Industrial and municipal fire brigades have to pull their crews back from tank, tunnel and warehouse fires just when water is needed close in.
We want to sell them a tracked firefighting robot that carries a water and foam monitor to the fire, fed by hoses that it drags behind it.

1. Volume: 40 robots a year.
2. Water: 120 L/s from the monitor. The fire engines hold up to 1.6 MPa at the robot's inlets. The throw is at least 80 m.
3. Hoses: the brigades use 80 mm hose. Its couplings screw onto a G3 outside thread.
4. Aiming: by remote control, 140 degrees to each side and from level to 80 degrees up, at 5 degrees a second or more. The jet must hold its aim without power and be movable by hand. The operator must be able to change from a solid jet to a flat fan while the water runs.
5. Stability: no overturning on level ground with the full 120 L/s sent level in any direction.
6. Driving: 14 kN of pull at peak, and points to tow it by at the same force. 2 m/s on the flat, a 30 degree slope, a 250 mm step.
7. Endurance: 8 hours of work without a fresh supply of energy.
8. Transport: at most 2,400 kg ready for work, and 2,700 mm long, 1,600 mm wide and 1,900 mm high with the monitor level and facing forward.
9. Surroundings: radiant heat, smoke, spray and mud. The operator drives from out of sight and needs pictures, through smoke as well, and gas readings. It must stop safely from the remote control and from a button on the robot.
10. Electrics: 24 V, as on the fire engines.
11. Cost: at most EUR 90,000 a robot, with all tooling written off over the first 80.

**Design reasoning**

**What the water asks for**

The water sets the loads, so I start at the nozzle. A bore of 58 mm has 2,642 mm² of area. At 120 L/s the jet leaves at 45 m/s, which takes ½ρv² = 1.03 MPa. The recoil is 120 kg/s × 45 m/s = 5.4 kN. If the whole 1.6 MPa ever reached the nozzle, the recoil would be 2pA = 8.5 kN. I use 5.4 kN as the working load and 8.5 kN as the upper bound.

A pump aboard would need 0.12 m³/s × 1.03 MPa = 124 kW for the jet alone, so the fire engines do the pumping. A single 80 mm hose would carry 25 m/s through a 78 mm bore and lose about 0.3 MPa in velocity head. Three inlets bring that down to 8.4 m/s and 0.035 MPa. They meet in a 168 mm header, from which a DN125 pipe runs forward and up to the monitor.

**Energy and drive**

A battery is the quiet choice. At a mean of 15 kW, 8 hours take 120 kWh, or about 800 kg of cells, a third of the allowed mass. A 46 kW diesel weighs 245 kg, and its tank holds 80 L. At 0.27 L/kWh, with the tank nine tenths full, that allows a mean of 33 kW for 8 hours.

Each track gets its own closed hydraulic circuit, which steers and reverses without clutches. The travel drive is a bought unit: a 20 cm³ motor, a 24:1 planetary gear and a spring brake. At 25 MPa the motor gives 80 N·m; times 24, less losses, that is about 1,720 N·m at the sprocket. The track's cords run at a radius of 218 mm, so two drives pull 2 × 1,720 / 0.218 = 15.8 kN at peak, and 12.8 kN at the rated 1,390 N·m. Motors of 18 cm³ would pull 14.2 kN, of which rolling drag would leave only some 13.2 kN at the hook. At 110 rpm the robot does 2.5 m/s. Each motor then takes 53 L/min, and its 28 cm³ pump section gives 62 L/min at 2,200 rpm.

**Tracks that stay on**

The rubber tracks are bought: 250 mm wide, 57 links of 72 mm. With the gauge at 1,150 mm, their lugs stand on the ground out to 686 mm from the middle, and that is what resists the jet. Five bottom rollers and the sprocket give 1,330 mm on the ground, or 2,100 × 9.81 / (2 × 0.25 × 1.33) = 31 kPa. The idler's axle is 415 mm up, so the track meets a step with a steep climbing face.

Reversing at peak pull loads both runs at the idler. The upper run pulls it straight back and the steep front run adds 0.44 of its tension: 7.9 × 1.44 = 11.4 kN. The recoil spring is caged at 12.3 kN, which leaves 0.9 kN for the track's set tension. Whether the drive alone can slacken the track depends on that tension, which has to be worked out; a stiffer spring may be needed. A stone can push the idler back 20 mm. A grease cylinder sets the tension and lets the idler back 60 mm to change the track.

Rollers on long through axles would have to be threaded in through both cheeks. I make the axle shorter than the gap, lift the complete roller in, and pass a flanged sleeve over each axle end from outside.

**A monitor that doesn't fight its own jet**

A barrel hung beside its tilt swivel is the simplest to make. But 5.4 kN acting 0.2 m off the pan axis is 1.1 kN·m, far more than a small drive can turn. So the waterway loops out to one side and returns, and the jet's line crosses both axes. The loop pays for this in bending: 5.4 kN × 347 mm = 1.9 kN·m on a section of 108 cm³, 17 MPa. The cast bends have 12 mm walls.

Pan and tilt share one swivel design. Water at 1.6 MPa on the 102 mm seal pushes each swivel apart with 13 kN, which a crossed roller bearing takes. The seals run on a loose stainless sleeve, which can be replaced. A 100 W gearmotor turns a 70:1 worm set: 10.2 N·m × 70 × 0.343 = 245 N·m at 6.4 degrees a second. The tilt has to lift the barrel, jaws and water, about 34 kg at roughly 0.45 m, or 150 N·m. The worm's lead angle is only 3.8 degrees, so it should hold without a brake, and a handwheel sits on its shaft.

For the fan I choose two hinged jaws at the muzzle. A fog nozzle with a stem in its throat would disturb the solid jet. One screw actuator drives the upper jaw, and crossed links bring the lower one along. I estimate up to 215 N·m of water load on each shut jaw. With a lever of 99 mm that is 2 × 215 / 0.099 = 4.3 kN before friction, against 5 kN available.

**Where the recoil goes**

The monitor stands on a 15 mm plate on four 60 × 60 × 4 posts, which go down to two cross members. As a stiff frame each post sees 5.4/4 kN × 817/2 mm = 0.55 kN·m, or 35 MPa. The monitor stands behind the engine, above the middle of those four posts and close to the hose inlets. Facing forward, its barrel still ends behind the nose.

**Making forty a year for the money**

Press tools for a rounded body would weigh on 80 robots, so the body is made of flat facets: 3 mm sheet, laser-cut, bent and welded, with bolted covers down the middle. The hull is S355 plate and tube. That costs weld length, but no dies. Only the monitor's bends are sand-cast and the jaws investment-cast, because their shapes would be slow to mill. Engine, pumps, travel drives, tracks, cameras and actuators are bought. Threads for the covers are marked through the panels on the welded hull, which absorbs its welding errors. The water main also finds its own place: slots cross at its rear saddle, and a shim goes in last.

**Heat, eyes and cables**

A valve on the header feeds four mist nozzles on each flank and three at the front. There are four cameras, one of them thermal, and a gas sensor on the roof. The stop button and the radio's stop output sit in series with the coil of one contactor. When it opens, the pumps centre, the brakes close, the fuel shuts off and the monitor stands.

The monitor's loom would be torn off if it rose from the fixed roof, because the pan motor sweeps nearly all the way round. I clip it down on the roof, let a flat loop trail below the motor, and let it rise only on an arm that turns with the monitor. Hydraulic hoses reach the travel motors through openings in the hull sides.

**Assembly and service**

The order is: welded hull, drives and tracks, engine from above, pump from behind, tanks, water main, electrics, side shells, covers, monitor. The roof parts at the monitor's axis, so either half comes off round it. The tanks have hand holes and drain plugs.

**Check against the brief**

- Volume: the processes suit 40 a year.
- Flow: not shown until the pipes' losses are worked out. The nozzle needs 1.03 MPa, which leaves 0.57 MPa of the full 1.6 for the pipes and the orifice plate named under Stability. If check valves, bends and swivels take more, the nozzle's bore has to grow. The plate's first bore alone would take 0.56 MPa at 120 L/s, so until it is opened the robot gives less. With less than 1.6 MPa at the inlets it gives less than 120 L/s.
- Throw of 80 m: to be tested.
- Foam: has to come ready mixed through the hoses, and what the barrel's air cage makes of it is to be tested.
- Hoses: met, three G3 threads.
- Aiming: met, 160 degrees each way, −5 to 90 degrees, 6.4 degrees a second, with handwheels. Holding under vibration is to be tested, and so is the force at the handwheels, which turn the gearmotors with them.
- Fan under pressure: to be tested. The actuator's margin is thin: if friction takes more than the 0.7 kN left, a stronger one has to go in.
- Stability: met sideways, 5.4 kN × 1.45 m = 7.8 kN·m against 2,100 × 9.81 × 0.686 = 14.1 kN·m. Fore and aft it depends on the centre of mass and is to be tested. At the upper bound of 8.5 kN the jet reaches 12.3 kN·m, so the pump operator must keep to 120 L/s. An orifice plate does that for him, 5 mm of stainless steel screwed under the foot of the monitor's base. Through its first bore of 70 mm, 120 L/s contracts to 48.8 m/s and slows to 15.3 m/s in the monitor, which takes ½ρ(48.8 − 15.3)² = 0.56 MPa. That is nearly all that the nozzle leaves, so with the pipes' losses the flow starts below 120 L/s. A flow test then opens the bore until it passes 120 L/s at 1.6 MPa, and less at lower inlet pressures. On a side slope the jet has to stay along the tracks. An inclinometer under the pedestal plate gives the controller the slope, and the controller bars every pan angle and drive movement that would let the jet tip the robot; the limits have to be worked out from the centre of mass.
- Pull: not shown yet. By calculation the tracks give 15.8 kN at peak, and rolling drag takes about 1 kN of it and leaves some 14.8 kN at the hook. Two tow eyes share the towing: 7 kN on the 2 × 12 × 15 mm² outside each hole is 19 MPa of shear, but the bumper's 5 mm face behind them still has to be worked out. With 20.6 kN of weight the peak takes ground with a friction coefficient of 0.77; the 14 kN asked takes 15 / 20.6 = 0.73. The 1 kN of drag is a guess and may come to 15.8 − 14 = 1.8 kN at most, so the pull at the hook still has to be measured; a shortfall would ask for larger travel motors.
- Speed: met, 2.5 m/s.
- Slope: met by calculation for the robot alone. Weight and rolling drag ask about 11.2 kN of the rated 12.8, so hoses that drag with more than 1.6 kN on a full slope use the peak. How much filled hose it can drag up there is to be tested.
- Step: to be tested.
- Endurance: met up to a mean of 33 kW.
- Mass: met, 2,100 kg.
- Size: met, about 2,400 × 1,410 × 1,715 mm.
- Heat, smoke, spray and mud: to be tested, and so is the radio's reach out of sight. Pictures, gas readings and both stops are provided. Both stops hang on one contactor, which can weld shut; a risk assessment has to settle whether it needs a second in series.
- 24 V: met, by two 12 V batteries in series.
- Cost: not costed. Parts, labour and a share of the tooling have to be added up against EUR 90,000 before release. The faceted sheet, the shared swivels and the bought drives serve it.

The orifice plate's final bore and the inclinometer's limits are still to be found, and the model that follows has only the first bore. Both hold up its release, because they keep the robot upright.

design.py (build123d, millimetres) builds the pieces and their assembly, and ends with product, the parts list, where each made piece names the folder of its shop programs. Its other words: bodies: what moves as one, the first standing still; joins: how the copies of a body hold; joints: a tree, each at 0 in the pose drawn; stops: copies that meet at the end of a range; loops: pins that close a linkage; couples: gears, screws, belts and cables; rolls: how it runs on the floor; springs: their two ends; cables: drawn only; order: each copy with the way it comes from, and how far; show: about six seconds of the product at work; along: threaded on before the wire is fixed; yearly: how many are made in a year; spec: the ratings, loads, sizes and flows of such a product; drives: what moves each axis; tools: tool points with their payload; tolerances: datums, sizes and fits that matter, by piece. Part 1 of 6:

FILE: design.py
"""Tracked diesel firefighting robot. The nose points to -x, the left flank to -y."""
import functools
from math import acos, atan2, cos, degrees, dist, hypot, pi, radians, sin, sqrt, tan

from build123d import *


# ---- Stock and fits
SKIN, PLATE, HULL, HEAVY, THICK, PLATE_BEND = 3, 5, 8, 12, 15, 7.5
TAPPED, TAPPED_BEND = 6, 14  # plate that holds M6 threads
CLEAR = {3: 3.4, 4: 4.5, 5: 5.5, 6: 6.6, 8: 9, 10: 11, 12: 13.5, 16: 18, 20: 22}
NECK, NECK_HOLE, NECK_LENGTH = 22, 22.5, 16  # IEC 60947-5-1 panel mounting, M22 x 1.5
SEAM_GAP, SLOT_PLAY, CLINCH_HOLE = 0.05, 0.3, 8.7
TUBE_PLAY, PANEL_HOLE = 1.6, 7  # for the tolerances of EN 10219 tube; M6 in the bodywork, whose threads are marked through it on the welded hull
EDGE_BREAK = 0.3  # laser-cut edges are brushed to this radius on the flat blank, and drawn square
SIDES = (-1, 1)

# ---- Body
NOSE, HALF_WIDTH, SEAM = -1100, 700, 450
GRILLE_FOOT, GRILLE_TOP, HOOD, ROOF = 716, 950, 1040, 1190
HOOD_CREASE, STEP_FOOT, STEP_RISE, ROOF_FRONT, ROOF_REAR = -840, -508, 128, -300, 845
DECK_FRONT, RAKE, DECK_LENGTH = 725, 4, 2000  # the deck falls to the rear with the tracks' upper run
TAIL_FOOT, TAIL_TOP = 33, 526  # above the deck
SHOULDER, SHOULDER_END, CHAMFER = 40, -40, 60
SKIRT, SKIRT_SCREW_DROP = 72, 37
FLANK_SCREWS = (22, 190, 558, 1036, 1514, 1874)  # along the deck
MIST_FIRST, MIST_PITCH, MIST_DROP, MIST_EARS, MIST_EAR_DROP = 319, 478, 27, 22, 40
SLOT_PITCH, SLOT_WIDTH, GRILLE_SLOTS, STEP_SLOTS = 49, 16, 16, 18
VENT, VENT_ACROSS, VENT_ALONG = 23, 66, 30
WELL_WIDTH, WELL_FLOOR, CAMERA_X, CAMERA_Z, CAMERA_D, CAMERA_BOLTS = 184, 945, -968, 1121, 102, 76
LAMP_Y, LAMP_Z, LAMP_HOLE, NOSE_MIST = 588, 843, 88, (665, 803)
BUMPER_X, BUMPER_FOOT, BUMPER_TOP, BUMPER_FLAT, BUMPER_SWEEP = -1170, 605, 712, 555, 36
BUMPER_FITTINGS = {"Range sensor": (50, 662), "Front camera": (-52, 676), "Bumper sensor": (-148, 662), "Bumper nozzle": (148, 662)}
EYE_Y, EYE_OUT = 375, 32
TAIL_BUMPER = (120, -76, 30)  # depth, foot and top, from the deck's end
RECESS_X, RECESS_Z, RECESS_WIDTH, RECESS_HEIGHT, RECESS_SCREWS = 450, 978, 326, 180, (370, 218)
CONSOLE_FOOT, CONSOLE_TOP = 45, 110  # depth behind the flank
CONSOLE = {"Display": (-88, 0), "Stop button": (15, -40), "Isolator": (100, -40), "Key switch": (15, 45), "Push button": (70, 45), "Mode switch": (122, 45)}
BEACON, DOME, AERIAL, GAS_SENSOR, LOOM_EXIT = (690, 590), (-750, -572), (-735, 572), (-168, -382), (-140, 0)
THERMAL_X, THERMAL_WIDTH, THERMAL_HEIGHT = -248, 168, 130
FLANK_HOLE, BUMPER_HOLE = (-1055, 750), (148, 692)
TAIL_LAMP_Y, FILLER_X, FILLER_Y, FILLER_NECK = 630, 135, 560, 48

# ---- Hull and what it carries
HULL_HALF, FLOOR, FLOOR_REAR = 420, 205, 800
BELLY_FOOT, BELLY_LEAN, BELLY_LENGTH, BELLY_SCREWS = -825, 20, 410, (45, 270)
BULKHEAD_X = -770
CROSS_X, CROSS_SIZE, CROSS_FOOT = (-500, 235, 535), (80, 120, 6), 235
CROSS_TOP = CROSS_FOOT + CROSS_SIZE[1]
POST, POST_WALL, POST_Y, BOW, BOW_LENGTH = 60, 4, 170, 40, 960
CRANK_X, CRANK_Z, FAN_Z = 80, 480, 700
FAN_OPENING = 450  # leaves the fan room as the engine sways on its mounts
MOUNT_X, MOUNT_Y, MOUNT_HEIGHT = (-400, 30), 250, 45
PUMP_PILOT, PUMP_BOLTS, PUMP_SHAFT = 101.6, 146, 41.2  # SAE J744 B, two bolts
BELL_D, BELL_BOLTS, BELL_PILOT = 404, 381, 361.95  # SAE J617 No. 4
FLYWHEEL_PILOT, FLYWHEEL_BOLTS, FLYWHEEL_AT = 314.4, 295.3, -53.8  # SAE J620 No. 10
COUPLING_LENGTH = 52  # its hub reaches over the pump's spline
RADIATOR_FOOT, RADIATOR_TOP, RADIATOR_WIDTH, COWL, CORE = 455, 932, 560, 60, 66  # 0.21 m2 of core, all of it under the fan's cowl
RADIATOR_FILLER_Y = 200  # neck and pressure cap on the top tank, under the nose cover
OIL_COOLER, OIL_COOLER_Z, COOLER_HOSE_Y = (440, 250, 45), 765, -350
EXHAUST_Y, EXHAUST_Z, SILENCER_X, TAIL_PIPE_D, TAIL_PIPE_LENGTH = 350, 545, -490, 60.3, 315
FILTER_X, FILTER_Z, VALVE_X, CLEANER_Z = (-260, -110), 570, 690, 1040
TANK_X, TANK_LENGTH, TANK_HEIGHT, TANK_OUT, OIL_WIDTH, FUEL_WIDTH = 850, 940, 295, 685, 378, 305  # 100 L and 80 L
TANK_BOLTS_Y, TANK_THREAD, TANK_BOSS, BAFFLE_PITCH = (470, 640), 27, 42, 320  # ISO 6149 ports, M27 x 2
TANK_FILLER_X, DRAIN_X, OUTLET, RETURN, HAND_HOLE_Y, HAND_HOLE = 360, 435, (412, 45), (440, 150), 480, (120, 150, 180)  # bore, screws, outside
HOSE_TAILS = {"Oil tail": (25, 19), "Small tail": (10, 7), "Filler tail": (38, 32)}  # outside, bore
BATTERY, BATTERY_X, BATTERY_Y = (260, 175, 220), 1685, 575
STRAP_GAP = 1  # under the strap's feet, so that its screws, set to 2 N m with thread lock, draw it down on the batteries
CONTROL_BOX, CONTROL_AT, CONTROL_BOARD = (480, 230, 130), (1660, -560), (160, 110)
MODULES = {"Radio receiver": (5, 55), "Video encoder": (5, -55), "Fuse box": (135, 55), "Stop contactor": (135, -55)}
CONTROL_PLUGS = {**{name: (x, 42) for name, x in (("engine", -58), ("pumps", -34), ("valves", -12), ("console", 12), ("tail", 36), ("monitor", 60))},
                 **{name: (x, -45) for name, x in (("supply", -58), ("tanks", -23), ("nose", 2), ("roof", 29), ("video", 52))}, "radio": (64, -26)}
MODULE_HEIGHTS = dict(zip(MODULES, (36, 30, 48, 62)))
RADIOS, FUSE_STUDS = ("Radio receiver", "Video encoder"), dict(zip((80, 250, 60), ((x, 24) for x in (-26, 0, 26))))  # by their amperes
MAIN_Z, MAIN_D, MAIN_WALL, MAIN_BEND = 750, 139.7, 4, 127  # DN125
HEADER_X, HEADER_D, HEADER_LENGTH, INLET_PITCH, INLET_D, INLET_END, HEADER_PORT = 740, 168, 580, 200, 88.9, 990, 58
RISER_BORE, RISER_LAND, RISER_FLANGE_T = 132, 18, 28  # the monitor's base reaches through the pedestal and seals in this bore
FLANGE_D, FLANGE_BOLTS = 250, 210  # EN 1092 DN125 PN16
ORIFICE, ORIFICE_D, ORIFICE_BOLTS = 70, 126, 112  # the first bore; the flow test opens it until 120 L/s pass at 1.6 MPa
INCLINOMETER_Y, INCLINOMETER_SCREWS = -172, 74

# ---- Running gear
GAUGE, TRACK_WIDTH, CARCASS, LUG, CORD, LINKS = 1150, 250, 30, 23, 12.7, 57
SPROCKET_X, SPROCKET_R, SPROCKET_TEETH, SPROCKET_T = 660, 205, 19, 20
IDLER_X, IDLER_Z, IDLER_R = -730, 415, 143  # 4104 round the cords, for 57 links of 72
RECOIL, TAKE_UP, LET_OFF = 20, 20, 60  # the spring's stroke; the adjuster's, forward and back
ROLLER_R, ROLLER_FIRST, ROLLER_PITCH, ROLLER_COUNT, TOP_ROLLER_X = 70, -670, 250, 5, 60
SPROCKET_Z, ROLLER_Z = LUG + CARCASS + SPROCKET_R, LUG + CARCASS + ROLLER_R
CHEEK_GAP, CHEEK_REAR, BEARING_IN, SLEEVE_D = 170, 425, 50, 35
YOKE_NOSE, YOKE_BACK, YOKE_HEIGHT, YOKE_BEND, YOKE_PLAY, YOKE_PAD = 40, 172, 70, 24, 0.8, 20
SPRING_LENGTH, ADJUSTER_END, RAM_ENDS, ADJUSTER_NIPPLE = 255, 353, (293, 413), 280  # forward from the spring's seat
DRIVE_PILOT, DRIVE_BOLTS, HUB_D, HUB_BOLTS, STAY_PITCH, STAY_HEIGHT = 160, 235, 160, 184, 256, 96
GUARD_Y, GUARD_SCREWS = 698, ((-575, 143), (395, 170), (-640, 330), (320, 350))

# ---- Monitor
PAN_X, PAN_ANGLE, TILT_ANGLE, JAW_ANGLE, JAW_OPEN, JAW_SHUT = 385, 5, 20.5, 9, 21, -12
BASE_Z, BORE, PIPE_D, ELBOW_R, TILT_OFFSET = 1215, 100, 124, 90, 220
SWIVEL_LENGTH, SWIVEL_D, SWIVEL_MOUTH, RING_END, SWIVEL_SHOULDER, GLAND_SCREWS_AT, GLAND_SCREWS = 147, 176, 10, 124, 140, 24, 12
SPIGOT_D, RACE_D, RACE_WIDTH, RACES, WHEEL_AT = 120, 150, 16, (38, 98), 76  # crossed roller bearings RE 12016
WASH_PIPE, WASH_ENDS, SEALS_AT, NUT_THREAD, HEAD_BOLTS = (96, 102), (99.5, 137), (106, 131), 118, 163
PAN_STOP, TILT_STOPS, PIN_ANGLE, STOP_GAP = 168, (-5.5, 90.5), 330, 12  # degrees; a stop pin meets the ear STOP_GAP from its middle
MODULE, WHEEL_TEETH, WORM_D, LEAD_ANGLE, BACKLASH = 2, 70, 30, 3.8, 0.14
WORM_BOX, WORM_BOX_SCREWS, WORM_CAP_SCREWS, WORM_SEAT = (26, 72, 46), (25, 28), 38, 60  # half sizes
HANDWHEEL_D, HANDWHEEL_HUB, MOTOR_END = 126, 90, 425
DRIVER_BOX, DRIVER_AT, DRIVER_BOARD, DRIVER_PLUG = (150, 122, 62), (-81, -130, 1459), (100, 80), (42, 19)
LOOM_D, LOOM_BEND, LOOM_LOOP = 10, 45, (115, 370)  # the monitor's loom, and the width and reach of its loop on the roof
CLIP_D, CLIP_WIDTH, CLIP_REACH, CLIP_TAB, ROOF_CLIP_X = 16, 15, 20, 1.6, 0  # DIN 3016-1, for a lead of 10 and a screw M6
LOOM_ARM_IN, LOOM_RISE, LOOM_FOOT, LOOM_DIP = -110, (-140, 1280), (-200, 1218), 10  # the loom arm's inner edge, its two clips, and the lower one's slope
BARREL_D, BARREL_WALL, BARREL_REAR, MUZZLE = 180, 8, 318, 715
NECK_END, CAGE_REAR, CAGE_D, WINDOWS, NOZZLE_BOLTS, JET_D = 130, 172, 192, (212, 284), 126, 58
BARREL_SCREWS_AT, BARREL_SCREW_ANGLES = 400, (76, 104, 256, 284)
PIVOT_U, PIVOT_W, PIVOT_FACE, LINK_PIN = 668, 52, 102, (22.5, -13)
BLADE_AT, BLADE_T, ROOT_T, BLADE_ROOT, BLADE_TIP, BLADE_HALF, BLADE_BOW = 54, 6, 10, 6, 335, 150, 24
ARM_T, LUG_T, JAW_LUG, LUG_PITCH = 16, 12, (22, 104), 48
PIVOT_D, PIVOT_SUNK, LINK_PIN_D, LINK_WIDTH, END_PLAY = 16, 20, 12, 26, 0.5
TRUNNION_U, TRUNNION_W, CLAMP_FLAT, CLAMP_HALF, ACTUATOR_NECK = 545, 158, 41, 22, 50
BRACKET_U, BRACKET_W, WORK_LAMP_Y, SHELF_W, SHELF_CAMERA = 238, 120, -160, -72, (145, 370)

TILT_Z = BASE_Z + SWIVEL_LENGTH + ELBOW_R
WHEEL_R = MODULE * WHEEL_TEETH / cos(radians(LEAD_ANGLE)) / 2
WORM_LEAD, WORM_OFFSET = pi * MODULE / cos(radians(LEAD_ANGLE)), WHEEL_R + WORM_D / 2
PEDESTAL_TOP = ROOF - SKIN
POST_LENGTH = PEDESTAL_TOP - THICK - CROSS_TOP
DECK = Pos(NOSE, 0, DECK_FRONT) * Rot(0, RAKE, 0)
PAN = Pos(PAN_X, 0, 0) * Rot(0, 0, PAN_ANGLE)
BARREL = PAN * Pos(-TILT_OFFSET, 0, TILT_Z) * Rot(0, TILT_ANGLE - 90, 0)  # z along the jet, x up


# ======================================================================== Features
def top(z):
    return Plane.XY.offset(z)


def side(y):
    """Upright along the robot, looking to -y."""
    return Plane.XZ.offset(-y)


def across(x):
    """Upright across the robot, looking to +x."""
    return Plane.YZ.offset(x)


def point(frame, *xyz):
    return (frame * Pos(*xyz)).position


def way(frame, *xyz):
    return point(frame, *xyz) - frame.position


def deck(x, z):
    p = point(DECK, x, 0, z)
    return p.X, p.Z


def circle(d, count, start=0):
    return [(d / 2 * cos(radians(start + 360 * k / count)), d / 2 * sin(radians(start + 360 * k / count))) for k in range(count)]


def row(count, pitch, middle=0):
    return [middle + pitch * (k - (count - 1) / 2) for k in range(count)]


def grid(xs, ys):
    return [(x, y) for x in xs for y in ys]


def corners(w, h):
    return grid(row(2, w), row(2, h))


def prism(plane, points, depth, mode=Mode.ADD):
    """An outline of (x, y) or (x, y, corner radius), extruded along the plane's normal."""
    with BuildSketch(plane) as s:
        with BuildLine():
            Polyline(*[p[:2] for p in points], close=True)
        make_face()
        for p in points:
            if len(p) > 2:
                fillet(s.vertices().sort_by_distance((p[0], p[1], 0))[0], p[2])
    extrude(s.sketch, amount=depth, dir=plane.z_dir, mode=mode)


def pads(plane, spots, w, h, depth, r=0, mode=Mode.ADD):
    with BuildSketch(plane) as s:
        with Locations(*spots):
            if 2 * r == min(w, h):
                SlotOverall(max(w, h), 2 * r, rotation=90 * (h > w))
            elif r:
                RectangleRounded(w, h, r)
            else:
                Rectangle(w, h)
    extrude(s.sketch, amount=depth, dir=plane.z_dir, mode=mode)


def bosses(plane, spots, d, depth, mode=Mode.ADD):
    with BuildSketch(plane) as s:
        with Locations(*spots):
            Circle(d / 2)
    extrude(s.sketch, amount=depth, dir=plane.z_dir, mode=mode)


def holes(plane, spots, d, depth):
    bosses(plane, spots, d, -depth, Mode.SUBTRACT)


def windows(plane, spots, w, h, depth, r=0):
    pads(plane, spots, w, h, -depth, r, Mode.SUBTRACT)


def radial(r, z, angle):
    """A plane on a cylinder about z, looking outward."""
    out = Vector(cos(radians(angle)), sin(radians(angle)), 0)
    return Plane(out * r + Vector(0, 0, z), x_dir=(0, 0, 1), z_dir=out)


def chamfered(profile):
    """A half section of (r, z) or (r, z, chamfer) as plain corners."""
    out = []
    for before, p, after in zip([profile[-1], *profile], profile, [*profile[1:], profile[0]]):
        out += [tuple(a + (b - a) * p[2] / dist(p[:2], q[:2]) for a, b in zip(p[:2], q)) for q in (before, after)] if len(p) > 2 else [p]
    return out


def turned(profile, plane=Plane.XY, mode=Mode.ADD):
    """A half section, revolved about the plane's normal."""
    with BuildSketch(Plane(plane.origin, x_dir=plane.x_dir, z_dir=-plane.y_dir)) as s:
        with BuildLine():
            Polyline(*chamfered(profile), close=True)
        make_face()
    revolve(s.sketch, Axis(plane.origin, plane.z_dir), mode=mode)


def ring(bore, d, z0, z1, edge=0):
    c = (edge,) if edge else ()
    return [(bore / 2, z0, *c), (d / 2, z0, *c), (d / 2, z1, *c), (bore / 2, z1, *c)]


def domed(plane, d, height):
    """A cylinder that ends in a half ball."""
    with BuildSketch(Plane(plane.origin, x_dir=plane.x_dir, z_dir=-plane.y_dir)) as s:
        with BuildLine():
            Polyline((0, height), (0, 0), (d / 2, 0), (d / 2, height - d / 2))
            RadiusArc((d / 2, height - d / 2), (0, height), -d / 2)
        make_face()
    revolve(s.sketch, Axis(plane.origin, plane.z_dir))


def box_tube(w, h, wall, length):
    pads(top(0), [(0, 0)], w, h, length, 2 * wall)
    windows(top(length), [(0, 0)], w - 2 * wall, h - 2 * wall, length, wall)


def normal(facet):
    return sum((a.cross(b) for a, b in zip(facet, [*facet[1:], facet[0]])), Vector()).normalized()


def edges_of(facet):
    return list(zip(facet, [*facet[1:], facet[0]]))


def fold(facets, t, r=0, welded=()):
    """Sheet behind flat facets (corners run anticlockwise, seen from outside). Each facet is bent off the first
    earlier one that shares an edge with it; along other shared edges, and along those of `welded`, the inner corners meet for a weld."""
    r, facets = r or t, [[Vector(p) for p in f] for f in facets]
    every = facets + [f for f in ([Vector(p) for p in w] for w in welded) if f not in facets]
    beside = lambda a, b: next((k for k, f in enumerate(every) if (b, a) in edges_of(f)), None)
    parents = [min([k for a, b in edges_of(f) if (k := beside(a, b)) is not None and k < i], default=None) for i, f in enumerate(facets)]
    tangents = {}
    for i, facet in enumerate(facets):
        n, lines = normal(facet), []
        for a, b in edges_of(facet):
            k, along, back = beside(a, b), (b - a).normalized(), 0
            if k is not None:
                turn = atan2(n.cross(normal(every[k])).dot(along), n.dot(normal(every[k])))
                bent = k < len(facets) and (parents[i] == k or parents[k] == i)
                back = (r + t * (turn > 0)) * tan(abs(turn) / 2) if bent else t * max(tan(turn / 2), 0) + SEAM_GAP
            shift = n.cross(along) * back
            lines.append((a + shift, b + shift, along, k))
        ends = []
        for (_, b, u, j), (c, _, v, k) in zip([lines[-1], *lines], lines):
            slant = u.cross(v).dot(n)
            if abs(slant) > 1e-6:
                tip = b + u * ((c - b).cross(v).dot(n) / slant)
                blunt = t * (slant > 0 and None not in (j, k) and (min(j, k) >= len(facets) or max(j, k) < len(facets) and parents[j] == parents[k] == i))  # where two seams or two bends meet
                b, c = tip - u * blunt, tip + v * blunt
            ends.append((b, c))
        for line, first, last in zip(lines, ends, [*ends[1:], ends[0]]):
            tangents[i, line[3]] = first[1], last[0]
        plane = Plane(facet[0], x_dir=lines[0][2], z_dir=n)
        prism(plane, [tuple(plane.to_local_coords(p))[:2] for b, c in ends for p in ([b] if b == c else [b, c])], -t)
        if parents[i] is not None:
            (a, b), (c, d), m = tangents[i, parents[i]], tangents[parents[i], i], normal(facets[parents[i]])
            along = (b - a).normalized()
            a, b = a + along * max((d - a).dot(along), 0), b + along * min((c - b).dot(along), 0)
            turn = atan2(n.cross(m).dot(along), n.dot(m))
            section = Face(Wire.make_polygon([a, b, b - n * t, a - n * t]))
            revolve(section, Axis(a - n * (r + t), along) if turn > 0 else Axis(a + n * r, -along), degrees(abs(turn)))


def strip(profile, y0, y1):
    """Facets along a line of (x, z), from y0 to y1; their outside lies to the line's left."""
    return [[(a[0], y0, a[1]), (b[0], y0, b[1]), (b[0], y1, b[1]), (a[0], y1, a[1])] for a, b in zip(profile, profile[1:])]


def slope(a, b):
    """The outside of the strip from a to b, with its origin at a."""
    return Plane((a[0], 0, a[1]), x_dir=(b[0] - a[0], 0, b[1] - a[1]), z_dir=(a[1] - b[1], 0, b[0] - a[0]))


def inset(profile, depth):
    """The line that runs `depth` inside a line of (x, z)."""
    ns = [slope(a, b).z_dir for a, b in zip(profile, profile[1:])]
    shifts = [(m + n) * (depth / (1 + m.dot(n))) for m, n in zip([ns[0], *ns], [*ns, ns[-1]])]
    return [(x - s.X, z - s.Z) for (x, z), s in zip(profile, shifts)]


def in_plane(a, b, c, *xyz):
    """The point of the plane through a, b and c that has the two given coordinates."""
    n, k = tuple(normal([Vector(a), Vector(b), Vector(c)])), xyz.index(None)
    found = a[k] - sum(n[i] * (xyz[i] - a[i]) for i in range(3) if i != k) / n[k]
    return tuple(found if v is None else v for v in xyz)


def seats(plane, spots, frame=Location()):
    """Places on a plane for screws and fittings, which stand along its normal."""
    return [frame * plane.location * Pos(*s) for s in spots]


def flipped(plane):
    """The same plane, looking the other way; its y runs backward."""
    return Plane(plane.origin, x_dir=plane.x_dir, z_dir=-plane.z_dir)


def flank_seats(y, spots, frame=Location()):
    """Places at (x, y, z) that look away from the middle."""
    return [frame * Pos(x, y, z) * Rot(0, 0, 180 * (y > 0)) * Rot(90, 0, 0) for x, z in spots]


# ======================================================================== Hull
INNER = HULL_HALF - HULL
DECK_END = DECK_LENGTH - SKIN - TAPPED
FENDER_OUT = HALF_WIDTH - SKIN
CHEEK_IN, CHEEK_OUT = GAUGE / 2 - CHEEK_GAP / 2 - HEAVY, GAUGE / 2 + CHEEK_GAP / 2 + HEAVY
BELLY_HEAD = (BELLY_FOOT - BELLY_LENGTH * sin(radians(BELLY_LEAN)), FLOOR + BELLY_LENGTH * cos(radians(BELLY_LEAN)))
BELLY = slope((BELLY_FOOT, FLOOR), BELLY_HEAD)
BELLY_SPOTS = grid(BELLY_SCREWS, row(2, 2 * INNER - 34))
PIPE_SPOT, PIPE_HOLE, COLLAR_D = ((EXHAUST_Z - FLOOR) / cos(radians(BELLY_LEAN)), EXHAUST_Y), 72, 94
STERN = [deck(DECK_END, TAPPED), deck(DECK_END, -190), (FLOOR_REAR, FLOOR)]
MIST_X = [MIST_FIRST + k * MIST_PITCH for k in range(4)]
FLANK_SPOTS = [(x, -SKIRT_SCREW_DROP) for x in FLANK_SCREWS]
MIST_SPOTS = [(x, -MIST_DROP) for x in MIST_X]
MIST_EAR_SPOTS = [(x + s * MIST_EARS, -MIST_EAR_DROP) for x in MIST_X for s in SIDES]
HULL_SIDE_SPOTS = {"silencer": grid(row(2, 280, SILENCER_X), row(2, 150, EXHAUST_Z)), "filters": [(x + s * 55, FILTER_Z) for x in FILTER_X for s in SIDES]}
MIST_PORT, MIST_RISER = (1860, -MIST_DROP), (170, 661)
VALVE_SPOTS, LOOM_HOLE = corners(70, 160), (-345, 790)
RADIATOR_SPOTS, RADIATOR_SPIGOTS = grid(row(2, RADIATOR_WIDTH + 26), (RADIATOR_FOOT + 20, RADIATOR_TOP - 20)), grid([-230], (RADIATOR_FOOT + 24, RADIATOR_TOP - 24))
COOLER_SPOTS, COOLER_PORTS = grid(row(2, 360), row(2, OIL_COOLER[1] + 24, OIL_COOLER_Z)), row(2, 190, OIL_COOLER_Z)
TANK_SPOTS = grid(row(2, TANK_LENGTH + 44, TANK_X), TANK_BOLTS_Y)
STRAP_SPOTS = grid(row(2, 2 * BATTERY[0] + 54, BATTERY_X), [BATTERY_Y])
CONTROL_FEET = corners(CONTROL_BOX[0] + 24, CONTROL_BOX[1] - 60)
CONTROL_SPOTS = [(CONTROL_AT[0] + x, CONTROL_AT[1] + y) for x, y in CONTROL_FEET]
LAMP_FOOT_SPOTS = grid([95], row(2, 36, LAMP_Y))
SADDLE_SPOTS, SADDLE_SLOT = grid([TAIL_BUMPER[0] / 2], row(2, INLET_PITCH)), 17  # slots in saddle and bumper cross, so that the main finds its own place


def top_roller_z():
    """The top roller carries the straight run from the idler to the sprocket."""
    lean = RUNS[1]
    return SPROCKET_Z + (SPROCKET_R - ROLLER_R - (TOP_ROLLER_X - SPROCKET_X) * cos(lean)) / sin(lean)


def cross_windows(face, depth):
    """The plate rests on the cross members' tops; the weld closes the play on the other sides."""
    windows(face, [(x, CROSS_TOP - (CROSS_SIZE[1] + TUBE_PLAY) / 2) for x in CROSS_X[:2]], CROSS_SIZE[0] + TUBE_PLAY, CROSS_SIZE[1] + TUBE_PLAY, depth, 1.5 * CROSS_SIZE[2])


def make_hull_side():
    depth, foot, head = TAIL_BUMPER
    front = NOSE + SKIN + TAPPED
    with BuildPart() as p:
        prism(side(HULL / 2), [(BELLY_FOOT, FLOOR), *STERN[:0:-1], deck(DECK_END, foot + PLATE), deck(DECK_LENGTH + depth - PLATE - 6, foot + PLATE),
                               deck(DECK_LENGTH + depth - PLATE, foot + PLATE + 6), deck(DECK_LENGTH + depth - PLATE, head - PLATE - 6),
                               deck(DECK_LENGTH + depth - PLATE - 6, head - PLATE), deck(DECK_END, head - PLATE), STERN[0], deck(SKIN + TAPPED, TAPPED),
                               (front, BUMPER_TOP - PLATE), (BUMPER_X + PLATE, BUMPER_TOP - PLATE), (BUMPER_X + PLATE, BUMPER_FOOT + PLATE),
                               (front, BUMPER_FOOT + PLATE), BELLY_HEAD], HULL)
        face = side(-HULL / 2)
        cross_windows(face, HULL)
        windows(face, [(SPROCKET_X, SPROCKET_Z + 5)], 130, 64, HULL, 32)  # hoses to the travel motor
        holes(face, [deck(*MIST_PORT)], 20, HULL)
        holes(face, [(TOP_ROLLER_X, top_roller_z())], 52, HULL)  # for the top roller's sleeve and screw
        holes(face, HULL_SIDE_SPOTS["silencer"] + HULL_SIDE_SPOTS["filters"], 8, HULL)
    return p.part


def make_hull_floor():
    with BuildPart() as p:
        fold(strip([*STERN, (BELLY_FOOT + 5, FLOOR)], -INNER, INNER), TAPPED, TAPPED_BEND)
        holes(top(FLOOR + TAPPED), [(VALVE_X + x, y) for x, y in VALVE_SPOTS], 6, TAPPED)
        holes(top(FLOOR + TAPPED), [(-230, 0), (400, 0)], 60, TAPPED)  # drains
    return p.part


def fender(hand):
    """In the deck's frame; hand is -1 on the left."""
    x0, x1, out = SKIN + TAPPED, DECK_END, hand * FENDER_OUT
    facets = [[(x0, hand * HULL_HALF, TAPPED), (x1, hand * HULL_HALF, TAPPED), (x1, out, TAPPED), (x0, out, TAPPED)],
              [(x0, out, TAPPED), (x1, out, TAPPED), (x1, out, -58), (x0, out, -58)]]
    fold([f[::hand] for f in facets], TAPPED, TAPPED_BEND)
    flange = side(out if hand < 0 else out - TAPPED)
    holes(flange, FLANK_SPOTS, 6, TAPPED)
    holes(flange, MIST_SPOTS, 15, TAPPED)
    holes(flange, MIST_EAR_SPOTS, CLEAR[6], TAPPED)
    holes(top(TAPPED), [(x, hand * y) for x, y in LAMP_FOOT_SPOTS] + CONTROL_SPOTS * (hand < 0), 6, TAPPED)
    holes(top(TAPPED), [(x, hand * y) for x, y in TANK_SPOTS], CLEAR[8], TAPPED)
    holes(top(TAPPED), [(TANK_X + DRAIN_X, hand * FILLER_Y)], TANK_BOSS + 12, TAPPED)
    windows(top(TAPPED), [(MIST_RISER[0] + 5, hand * (MIST_RISER[1] - 2))], 56, 24, TAPPED, 12)


def make_left_fender():
    with BuildPart() as p:
        fender(-1)
    return p.part


def make_right_fender():
    with BuildPart() as p:
        fender(1)
    return p.part


def make_bulkhead():
    head, ledge = HOOD - SKIN - TAPPED, DECK_FRONT + 15
    half = [(INNER, FLOOR + TAPPED), (INNER, ledge), (SEAM + 30, head - 60), (SEAM + 30, head), (HULL_HALF - 2, head), (HULL_HALF - 40, head - 25)]
    with BuildPart() as p:
        prism(across(-TAPPED), half + [(-y, z) for y, z in half[::-1]], TAPPED)
        holes(across(0), [(0, FAN_Z)], FAN_OPENING, TAPPED)
        holes(across(0), [(EXHAUST_Y, EXHAUST_Z)], 70, TAPPED)
        holes(across(0), [LOOM_HOLE], 50, TAPPED)
        holes(across(0), RADIATOR_SPIGOTS, 40, TAPPED)
        holes(across(0), grid([COOLER_HOSE_Y], COOLER_PORTS), 32, TAPPED)
        holes(across(0), RADIATOR_SPOTS, 6, TAPPED)
    return p.part


def make_cross_member():
    with BuildPart() as p:
        box_tube(*CROSS_SIZE, 2 * CHEEK_OUT)
    return p.part


def make_rear_cross_member():
    with BuildPart() as p:
        box_tube(*CROSS_SIZE, 2 * INNER)
    return p.part


def make_engine_bearer():
    x0, x1 = CROSS_X[0] - 25, CROSS_X[1] + 25
    with BuildPart() as p:
        pads(top(0), [((x0 + x1) / 2, 0)], x1 - x0, 80, HEAVY, 6)
        holes(top(HEAVY), grid(MOUNT_X, [0]), 12, HEAVY)
    return p.part


def make_post():
    with BuildPart() as p:
        box_tube(POST, POST, POST_WALL, POST_LENGTH)
    return p.part


def make_cleaner_pad():
    with BuildPart() as p:
        pads(across(-HEAVY), [(0, 0)], 36, 90, HEAVY, 4)
        holes(across(0), grid([0], row(2, 60)), 8, HEAVY)
    return p.part


def make_pedestal_plate():
    with BuildPart() as p:
        pads(top(-THICK), [(0, 0)], CROSS_X[2] - CROSS_X[1] + POST, 2 * POST_Y + POST + 30, THICK, 10)
        holes(top(0), [(0, 0)], RISER_BORE + 4, THICK)
        holes(top(0), grid(row(2, INCLINOMETER_SCREWS), [INCLINOMETER_Y]), 6, THICK)
        holes(top(0), circle(FLANGE_BOLTS, 8, 22.5), CLEAR[16], THICK)
    return p.part


def make_roof_bow():
    with BuildPart() as p:
        box_tube(BOW, BOW, SKIN, BOW_LENGTH)
    return p.part


def make_guard_tab():
    with BuildPart() as p:
        pads(top(-HULL), [(sum(BELLY_SCREWS) / 2, 0)], BELLY_SCREWS[1] - BELLY_SCREWS[0] + 40, 34, HULL, 4)
        holes(top(0), grid(BELLY_SCREWS, [0]), 8, HULL)
    return p.part


def make_belly_guard():
    with BuildPart() as p:
        pads(top(0), [(BELLY_LENGTH / 2, 0)], BELLY_LENGTH, 2 * HULL_HALF, PLATE, 5)
        holes(top(PLATE), [s for s in grid(row(5, 76, BELLY_LENGTH / 2), row(10, 74)) if dist(s, PIPE_SPOT) > COLLAR_D / 2 + 24], 48, PLATE)
        holes(top(PLATE), [PIPE_SPOT], PIPE_HOLE, PLATE)
        holes(top(PLATE), BELLY_SPOTS, CLEAR[8], PLATE)
    return p.part


def make_pipe_collar():
    with BuildPart() as p:
        turned(ring(PIPE_HOLE + 4, COLLAR_D, 0, PLATE))
    return p.part


BUMPER_LINE = [(NOSE - 0.5, -HALF_WIDTH), (BUMPER_X + BUMPER_SWEEP, -HALF_WIDTH), (BUMPER_X, -BUMPER_FLAT)]
BUMPER_LINE += [(x, -y) for x, y in BUMPER_LINE[::-1]]


def make_bumper_face():
    with BuildPart() as p:
        fold([[(*a, BUMPER_FOOT), (*a, BUMPER_TOP), (*b, BUMPER_TOP), (*b, BUMPER_FOOT)] for a, b in zip(BUMPER_LINE, BUMPER_LINE[1:])], PLATE, PLATE_BEND)
        holes(across(BUMPER_X + PLATE), BUMPER_FITTINGS.values(), NECK_HOLE, PLATE)
        holes(across(BUMPER_X + PLATE), [BUMPER_HOLE], 12, PLATE)
    return p.part


def make_bumper_plate():
    line = inset(BUMPER_LINE, PLATE + SEAM_GAP)
    with BuildPart() as p:
        prism(top(0), [line[0], *[(*c, PLATE_BEND + 1) for c in line[1:-1]], line[-1]], PLATE)
    return p.part


def make_tow_eye():
    half = (BUMPER_TOP - BUMPER_FOOT) / 2 - 2
    with BuildPart() as p:
        prism(side(THICK / 2), [(0, -half), (0, half), (-EYE_OUT - 44, 0, 27)], THICK)
        holes(side(-THICK / 2), [(-EYE_OUT, 0)], 22, THICK)
    return p.part


def make_rear_bumper():
    depth, foot, head = TAIL_BUMPER
    with BuildPart() as p:
        fold(strip([(1, head), (depth, head), (depth, foot), (depth / 2, foot)], -HALF_WIDTH, HALF_WIDTH), PLATE, PLATE_BEND)
        holes(top(head), grid([depth / 2], row(2, 2 * TAIL_LAMP_Y)), NECK_HOLE, PLATE)
        windows(top(head), SADDLE_SPOTS, CLEAR[10], SADDLE_SLOT, PLATE, CLEAR[10] / 2)
    return p.part


def make_rear_bumper_cap():
    depth, foot, head = TAIL_BUMPER
    with BuildPart() as p:
        prism(side(PLATE / 2), [(1, head - PLATE), (depth - PLATE, head - PLATE, PLATE_BEND + 1), (depth - PLATE, foot + PLATE, PLATE_BEND + 1), (1, foot + PLATE)], PLATE)
    return p.part


# ======================================================================== Bodywork
STEP_HEAD = (STEP_FOOT + STEP_RISE, HOOD + STEP_RISE)
HOOD_LINE = [(NOSE, GRILLE_FOOT), (NOSE, GRILLE_TOP), (HOOD_CREASE, HOOD), (STEP_FOOT, HOOD)]
CABIN_LINE = [(STEP_FOOT, HOOD), STEP_HEAD, (ROOF_FRONT, ROOF), (ROOF_REAR, ROOF), deck(DECK_LENGTH, TAIL_TOP), deck(DECK_LENGTH, TAIL_FOOT)]
GRILLE, HOOD_SLOPE, HOOD_FLAT = (slope(a, b) for a, b in zip(HOOD_LINE, HOOD_LINE[1:]))
STEP, ROOF_FLAT, TAIL = (slope(*CABIN_LINE[k:k + 2]) for k in (0, 2, 4))
SCREW_ROWS = {"Nose cover": [(GRILLE, (44, 199)), (HOOD_SLOPE, (32, 248))], "Hood cover": [(HOOD_FLAT, (45, 305))],
              "Step cover": [(STEP, (25, 147))], "Front roof cover": [(ROOF_FLAT, (28, 240, 460, 665))],
              "Rear roof cover": [(ROOF_FLAT, (705, 900, 1095))], "Rear cover": [(TAIL, (40, 450))]}  # along each facet
HOOD_ROWS = [r for name in ("Nose cover", "Hood cover") for r in SCREW_ROWS[name]]
CABIN_ROWS = [r for name in ("Step cover", "Front roof cover", "Rear roof cover", "Rear cover") for r in SCREW_ROWS[name]]
COVER_HALF, SHELL_EDGE, SCREW_IN, SCREW_OUT = SEAM - 1.5, SEAM + 0.5, SEAM - 15, SEAM + 15
INLET_Y = row(3, INLET_PITCH)


def shortened(line, first, last):
    a, b = slope(*line[:2]).x_dir * first, slope(*line[-2:]).x_dir * last
    return [(line[0][0] + a.X, line[0][1] + a.Z), *line[1:-1], (line[-1][0] - b.X, line[-1][1] - b.Z)]


def cover(name, line, first=0.5, last=0.5):
    fold(strip(shortened(line, first, last), -COVER_HALF, COVER_HALF), SKIN)
    for plane, xs in SCREW_ROWS[name]:
        holes(plane, grid(xs, row(2, 2 * SCREW_IN)), PANEL_HOLE, SKIN)


def make_nose_cover():
    well_front, well_rear, r = 35, 252, WELL_WIDTH / 2
    clear_of_well = lambda x, y: hypot(min(x - well_front - r, 0), y) > r + VENT / 2 + 4
    with BuildPart() as p:
        cover("Nose cover", HOOD_LINE[:3], 0, 0.8)
        windows(GRILLE, grid([119], row(GRILLE_SLOTS, SLOT_PITCH)), 174, SLOT_WIDTH, SKIN, SLOT_WIDTH / 2)
        prism(HOOD_SLOPE, [(well_rear, -r, 8), (well_rear, r, 8), (well_front, r, r - 1), (well_front, -r, r - 1)], -SKIN, Mode.SUBTRACT)
        holes(HOOD_SLOPE, [s for s in grid(row(8, VENT_ALONG + 2, 140), row(12, VENT_ACROSS)) if clear_of_well(*s)], VENT, SKIN)
    return p.part


def make_hood_cover():
    with BuildPart() as p:
        cover("Hood cover", HOOD_LINE[2:])
        holes(HOOD_FLAT, grid(row(8, VENT_ALONG + 2, 170), row(12, VENT_ACROSS)), VENT, SKIN)
    return p.part


def make_step_cover():
    with BuildPart() as p:
        cover("Step cover", CABIN_LINE[:3], 0.5, 0.8)
        for y in row(STEP_SLOTS, SLOT_PITCH):
            length = min(118, 58 + 15 * round((STEP_SLOTS - 1) / 2 - abs(y) / SLOT_PITCH))
            windows(STEP, [(44 + length / 2, y)], length, SLOT_WIDTH, SKIN, SLOT_WIDTH / 2)
    return p.part


def make_front_roof_cover():
    with BuildPart() as p:
        cover("Front roof cover", [CABIN_LINE[2], (PAN_X, ROOF)])  # the roof parts at the monitor, so that either half comes off round it
        holes(top(ROOF), [(PAN_X, 0)], FLANGE_D + 4, SKIN)
        holes(top(ROOF), [GAS_SENSOR, LOOM_EXIT, (THERMAL_X + 45, 0)], NECK_HOLE, SKIN)
        holes(top(ROOF), [(ROOF_CLIP_X, CLIP_REACH)], CLEAR[6], SKIN)  # for the loom's clip
    return p.part


def make_rear_roof_cover():
    with BuildPart() as p:
        cover("Rear roof cover", [(PAN_X, ROOF), *CABIN_LINE[3:5]], 0.5, 1.8)
        holes(top(ROOF), [(PAN_X, 0)], FLANGE_D + 4, SKIN)
    return p.part


def make_rear_cover():
    inlets = (CABIN_LINE[4][1] - MAIN_Z) / cos(radians(RAKE))
    with BuildPart() as p:
        cover("Rear cover", CABIN_LINE[4:], 1.8, 0)
        windows(TAIL, grid([130], row(GRILLE_SLOTS, SLOT_PITCH)), 150, SLOT_WIDTH, SKIN, SLOT_WIDTH / 2)
        prism(TAIL, [(inlets - 60, y, 30) for y in (-265, 265)] + [(TAIL_TOP, y) for y in (265, -265)], -SKIN, Mode.SUBTRACT)
    return p.part


def rib(line, rows):
    fold(strip(line, -30, 30), TAPPED, TAPPED_BEND)
    for plane, xs in rows:
        holes(plane.offset(-SKIN), grid(xs, row(2, SCREW_OUT - SCREW_IN)), 6, TAPPED)


def make_hood_rib():
    with BuildPart() as p:
        rib(inset(HOOD_LINE + [STEP_HEAD], SKIN)[:-1], HOOD_ROWS)
    return p.part


def make_cabin_rib():
    with BuildPart() as p:
        rib(shortened(inset([HOOD_LINE[2], *CABIN_LINE[:-1], deck(DECK_LENGTH, -10)], SKIN)[1:], SEAM_GAP, 0), CABIN_ROWS)
    return p.part


def shell_facets(hand):
    """The outside of a side shell, by the piece that each facet belongs to."""
    W = HALF_WIDTH
    at = lambda xz, y: (xz[0], y, xz[1])
    h0, h1, h2, h3 = (at(c, SHELL_EDGE) for c in HOOD_LINE)
    _, c1, c2, c3, c4, c5 = (at(c, SHELL_EDGE) for c in CABIN_LINE)
    foot, cheek, temple, brow = (NOSE, W, GRILLE_FOOT), (NOSE, W, 830), (NOSE, W - 35, 885), (NOSE, 498, GRILLE_TOP)
    shoulder, shoulder_end = (-770, W - SHOULDER, HOOD), (SHOULDER_END - 50, W - SHOULDER, HOOD)
    crease = in_plane(brow, temple, shoulder, HOOD_CREASE, None, HOOD)
    ledge, ledge_end = in_plane(cheek, temple, shoulder, None, W, HOOD - SHOULDER), (SHOULDER_END, W, HOOD - SHOULDER)
    eave, eave_end = (100, W, ROOF - CHAMFER), (ROOF_REAR - 7, W, ROOF - CHAMFER)
    roof, roof_end = in_plane(shoulder_end, ledge_end, eave, None, W - CHAMFER, ROOF), (ROOF_REAR, W - CHAMFER, ROOF)
    step0, step1, step2 = (at(c, 520) for c in CABIN_LINE[:3])
    pillar0 = (STEP_FOOT + 60, 600, HOOD)
    pillar1 = in_plane(step0, step1, pillar0, STEP_FOOT + 143, None, HOOD + 88)
    pillar1 = in_plane(shoulder_end, roof, pillar0, pillar1[0], None, pillar1[2])
    step1 = in_plane(step0, pillar0, pillar1, STEP_HEAD[0], None, STEP_HEAD[1])
    pillar2 = in_plane(shoulder_end, roof, pillar0, -195, None, ROOF)
    step2 = in_plane(step1, pillar1, pillar2, ROOF_FRONT, None, ROOF)
    tail_top, tail_foot = at(CABIN_LINE[4], W - CHAMFER), at(CABIN_LINE[5], W)
    low = deck(DECK_LENGTH, 0)
    n = normal([Vector(v) for v in (eave_end, roof_end, tail_top)])
    tail_edge = tuple(Vector(at(low, W)) + TAIL.x_dir * (n.dot(Vector(eave_end) - Vector(at(low, W))) / n.dot(TAIL.x_dir)))
    skirt = [(NOSE, 602), (-985, 602), deck(222, -SKIRT), deck(1804, -SKIRT), deck(1915, -100), deck(DECK_LENGTH, -100)]
    pieces = {
        "flank": [[*[at(c, W) for c in skirt[::-1]], foot, cheek, ledge, ledge_end, eave, eave_end, tail_edge, tail_foot],
                  [ledge, cheek, temple, shoulder], [eave_end, eave, roof, roof_end], [tail_edge, eave_end, roof_end, tail_top]],
        "nose corner": [[h2, crease, brow, h1], [h1, brow, temple, cheek, foot, h0], [h3, step0, pillar0, shoulder_end, shoulder, crease, h2]],
        "nose facet": [[brow, crease, shoulder, temple]],
        "shoulder strip": [[shoulder, shoulder_end, ledge_end, ledge]],
        "cabin cheek": [[shoulder_end, pillar0, pillar1, pillar2, roof], [shoulder_end, roof, eave, ledge_end], [pillar0, step0, step1, pillar1]],
        "cabin facet": [[pillar1, step1, step2, pillar2]],
        "roof edge": [[c2, c3, roof_end, roof, pillar2, step2], [c1, c2, step2, step1], [h3, c1, step1, step0], [c3, c4, tail_top, roof_end],
                      [c4, c5, tail_foot, tail_edge, tail_top]]}
    return {name: [[(x, hand * y, z) for x, y, z in f[::hand]] for f in facets] for name, facets in pieces.items()}


def shell(name, hand):
    facets = shell_facets(hand)
    fold(facets[name], SKIN, welded=[f for fs in facets.values() for f in fs])


def flank(hand):
    shell("flank", hand)
    face = side(-HALF_WIDTH if hand < 0 else FENDER_OUT)
    holes(face, [deck(*s) for s in FLANK_SPOTS + MIST_EAR_SPOTS], PANEL_HOLE, SKIN)
    holes(face, [FLANK_HOLE], 8, SKIN)
    holes(face, [deck(*s) for s in MIST_SPOTS], 18, SKIN)


def make_left_flank():
    with BuildPart() as p:
        flank(-1)
        windows(side(-HALF_WIDTH), [(RECESS_X, RECESS_Z)], RECESS_WIDTH + 10, RECESS_HEIGHT + 10, SKIN, 2)
        holes(side(-HALF_WIDTH), [(RECESS_X + x, RECESS_Z + z) for x, z in corners(*RECESS_SCREWS)], CLINCH_HOLE, SKIN)
    return p.part


def make_right_flank():
    with BuildPart() as p:
        flank(1)
    return p.part


def nose_corner(hand):
    shell("nose corner", hand)
    for plane, xs in HOOD_ROWS:
        holes(plane, grid(xs, [hand * SCREW_OUT]), PANEL_HOLE, SKIN)
    holes(across(NOSE + SKIN), [(hand * LAMP_Y, LAMP_Z)], LAMP_HOLE, SKIN)
    holes(across(NOSE + SKIN), [(hand * NOSE_MIST[0], NOSE_MIST[1])], NECK_HOLE, SKIN)
    holes(top(HOOD), [DOME if hand < 0 else AERIAL], NECK_HOLE, SKIN)


def roof_edge(hand):
    shell("roof edge", hand)
    for plane, xs in CABIN_ROWS:
        holes(plane, grid(xs, [hand * SCREW_OUT]), PANEL_HOLE, SKIN)
    holes(top(ROOF), [(BEACON[0], hand * BEACON[1])], NECK_HOLE, SKIN)
    holes(top(ROOF), [(FILLER_X, hand * FILLER_Y)], FILLER_NECK + 0.5, SKIN)


def make_left_nose_corner():
    with BuildPart() as p:
        nose_corner(-1)
    return p.part


def make_right_nose_corner():
    with BuildPart() as p:
        nose_corner(1)
    return p.part


def make_left_roof_edge():
    with BuildPart() as p:
        roof_edge(-1)
    return p.part


def make_right_roof_edge():
    with BuildPart() as p:
        roof_edge(1)
    return p.part


def make_left_cabin_cheek():
    with BuildPart() as p:
        shell("cabin cheek", -1)
    return p.part


def make_right_cabin_cheek():
    with BuildPart() as p:
        shell("cabin cheek", 1)
    return p.part


def make_nose_facet():
    with BuildPart() as p:
        shell("nose facet", 1)
    return p.part


def make_shoulder_strip():
    with BuildPart() as p:
        shell("shoulder strip", 1)
    return p.part


def make_cabin_facet():
    with BuildPart() as p:
        shell("cabin facet", 1)
    return p.part


def facet_places(name):
    """A flat facet serves both sides: on the left it is turned over."""
    a, b, *_ = facet = [Vector(v) for v in shell_facets(1)[name][0]]
    n, left = normal(facet), lambda v: Vector(v.X, -v.Y, v.Z)
    return [Plane(left(a - n * SKIN), x_dir=left(b - a), z_dir=-left(n)).location * Plane(a, x_dir=b - a, z_dir=n).location.inverse(), Location()]


def make_camera_tray():
    x0, x1, half, z = CAMERA_X - 70, BULKHEAD_X - TAPPED, WELL_WIDTH / 2 + 5, WELL_FLOOR - SKIN
    wall = [(x1, z), (x1, HOOD - 35), (HOOD_CREASE, HOOD - 6), (x0, GRILLE_TOP + 15), (x0, z)]
    with BuildPart() as p:
        fold([[(x0, -half, z), (x0, half, z), (x1, half, z), (x1, -half, z)], [(x, -half, h) for x, h in wall], [(x, half, h) for x, h in wall[::-1]]], SKIN)
        holes(top(WELL_FLOOR), [(CAMERA_X, 0)], 30, SKIN)
        holes(top(WELL_FLOOR), [(CAMERA_X + x, y) for x, y in circle(CAMERA_BOLTS, 4, 45)], CLEAR[6], SKIN)
    return p.part

RECESS = Pos(RECESS_X, -HALF_WIDTH, RECESS_Z) * Rot(0, 0, 90)  # x runs into the body
RECESS_LINE = [(0, RECESS_HEIGHT / 2), (CONSOLE_TOP, RECESS_HEIGHT / 2), (CONSOLE_FOOT, -RECESS_HEIGHT / 2), (0, -RECESS_HEIGHT / 2)]
CONSOLE_FACE = Plane(((CONSOLE_TOP + CONSOLE_FOOT) / 2, 0, 0), x_dir=(0, -1, 0), z_dir=slope(*RECESS_LINE[2:0:-1]).z_dir)


def make_recess_frame():
    with BuildPart() as p:
        pads(across(-SKIN), [(0, 0)], RECESS_SCREWS[0] + 24, RECESS_SCREWS[1] + 24, SKIN, 6)
        windows(across(0), [(0, 0)], RECESS_WIDTH, RECESS_HEIGHT, SKIN, 2)
        holes(across(0), corners(*RECESS_SCREWS), CLEAR[6], SKIN)
    return p.part


def make_console():
    with BuildPart() as p:
        fold(strip(RECESS_LINE[::-1], -RECESS_WIDTH / 2, RECESS_WIDTH / 2), SKIN)
        holes(CONSOLE_FACE, CONSOLE.values(), NECK_HOLE, SKIN)
    return p.part


def make_recess_end():
    line = inset(RECESS_LINE[::-1], SKIN)
    with BuildPart() as p:
        prism(side(SKIN / 2), [line[0], (*line[1], 2 * SKIN), (*line[2], 2 * SKIN), line[3]], SKIN)
    return p.part


def make_thermal_hood():
    half, h, lean = THERMAL_WIDTH / 2, THERMAL_HEIGHT, 8
    wall = [(0, 0), (82, 0), (44, h - 4), (lean * (h - 8) / h, h - 8)]
    front = [(0, half, 0), (0, -half, 0), (wall[3][0], -half, h - 8), (lean, -half, h), (lean, half, h), (wall[3][0], half, h - 8)]
    with BuildPart() as p:
        fold([front, [(x, -half, z) for x, z in wall], [(x, half, z) for x, z in wall[::-1]], [(lean, half, h), (lean, -half, h), (44, -half, h), (44, half, h)]], SKIN)
        windows(slope((0, 0), (lean, h)), [(64, 0)], 68, 112, SKIN, 6)
    return p.part


# ======================================================================== Running gear
WHEELS = [(ROLLER_FIRST, ROLLER_Z, ROLLER_R), (SPROCKET_X, SPROCKET_Z, SPROCKET_R), (IDLER_X, IDLER_Z, IDLER_R)]
# The outward normal of each straight run; the first lies on the floor.
RUNS = [atan2(b[1] - a[1], b[0] - a[0]) % (2 * pi) - acos((a[2] - b[2]) / dist(a[:2], b[:2])) for a, b in zip(WHEELS, WHEELS[1:] + WHEELS[:1])]
ROLLER_SPOTS = [(ROLLER_FIRST + k * ROLLER_PITCH, ROLLER_Z) for k in range(ROLLER_COUNT)] + [(TOP_ROLLER_X, top_roller_z())]
SEAT_X = IDLER_X + YOKE_BACK + YOKE_PAD + RAM_ENDS[1]
DRIVE_FACE = GAUGE / 2 - CHEEK_IN  # from the track's middle
SLEEVE_HOLE = SLEEVE_D + SLOT_PLAY
STAY_LENGTH = CHEEK_IN - THICK - HULL_HALF


def on_wheel(wheel, angle, out):
    return wheel[0] + (wheel[2] + out) * cos(angle), wheel[1] + (wheel[2] + out) * sin(angle)


def track_links():
    """For each half link, the plane at the cords: x along the track, z outward. Plane 0 lies where the sprocket meets the floor."""
    angles, parts = [*RUNS, RUNS[0] + 2 * pi, RUNS[1] + 2 * pi], []
    for k in range(3):
        wheel, after, a, b = WHEELS[(k + 1) % 3], WHEELS[(k + 2) % 3], angles[k], angles[k + 1]
        parts += [(wheel, a, 1, (b - a) * (wheel[2] + CORD)), (wheel, b, 0, dist(on_wheel(wheel, b, 0), on_wheel(after, b, 0)))]
    pitch, planes = sum(part[3] for part in parts) / LINKS, []
    for half in range(2 * LINKS):
        s = half * pitch / 2
        for wheel, angle, curved, length in parts:
            if s <= length:
                break
            s -= length
        angle += curved * s / (wheel[2] + CORD)
        x, z = on_wheel(wheel, angle, CORD)
        along = Vector(-sin(angle), 0, cos(angle))
        planes.append(Plane(Vector(x, 0, z) + along * s * (1 - curved), x_dir=along, z_dir=(cos(angle), 0, sin(angle))))
    return planes


def make_track():
    planes, half, out = track_links(), TRACK_WIDTH / 2, CARCASS - CORD
    with BuildPart() as lug:
        prism(side(half - 0.5), [(-25, out - 8), (25, out - 8), (15, out + LUG), (-15, out + LUG)], half - 19)
        prism(across(-25), [(half, out + 8), (half, out + LUG), (half - 14, out + LUG)], 50, Mode.SUBTRACT)
    with BuildPart() as horns:
        for s in SIDES:
            prism(side(s * 27 + 9), [(-16, 4 - CORD), (16, 4 - CORD), (8, -CORD - 24), (-8, -CORD - 24)], 18)
    with BuildPart() as p:
        with BuildSketch(side(0)):
            for offset, mode in ((CARCASS, Mode.ADD), (0, Mode.SUBTRACT)):
                with BuildLine():
                    for wheel, after, a, b in zip(WHEELS, WHEELS[1:] + WHEELS[:1], [RUNS[2] - 2 * pi, *RUNS], RUNS):
                        ThreePointArc(*[on_wheel(wheel, t, offset) for t in (a, (a + b) / 2, b)])
                        Line(on_wheel(wheel, b, offset), on_wheel(after, b, offset))
                make_face(mode=mode)
        extrude(amount=half, both=True)
        add([plane.location * Rot(0, 0, 180 * k) * lug.part for k, plane in enumerate(planes)] + [plane.location * horns.part for plane in planes[1::2]])
        with Locations(*[plane.location for plane in planes[::2]]):
            Box(40, 30, 2 * CARCASS, mode=Mode.SUBTRACT)  # between the steel cores, for the sprocket's teeth
        split(bisect_by=Plane.XY)  # the lugs flatten on the floor
    return p.part


def make_track_cheek():
    slot, head, (tx, tz) = YOKE_HEIGHT / 2 + YOKE_PLAY, IDLER_Z + 95, ROLLER_SPOTS[-1]
    mouth, end = IDLER_X - 55, IDLER_X + YOKE_BACK + LET_OFF + 2
    with BuildPart() as p:
        prism(side(HEAVY / 2), [(ROLLER_FIRST - 50, 85, 25), (CHEEK_REAR, 85, 40), (CHEEK_REAR, 400, 20), (tx + 85, 400, 20), (tx + 38, tz + 38, 20), (end + 170, tz + 38, 20),
                                (end + 70, head, 20), (mouth, head, 45), (mouth, IDLER_Z + slot, 3), (end, IDLER_Z + slot), (end, IDLER_Z - slot), (mouth, IDLER_Z - slot, 3), (mouth, 280, 40)], HEAVY)
        face = side(-HEAVY / 2)
        cross_windows(face, HEAVY)
        windows(face, [(-250, 320), (0, 315)], 170, 70, HEAVY, 35)
        holes(face, [(SEAT_X - ADJUSTER_NIPPLE, IDLER_Z)], 40, HEAVY)  # for the grease gun
        holes(face, ROLLER_SPOTS, SLEEVE_HOLE, HEAVY)
    return p.part
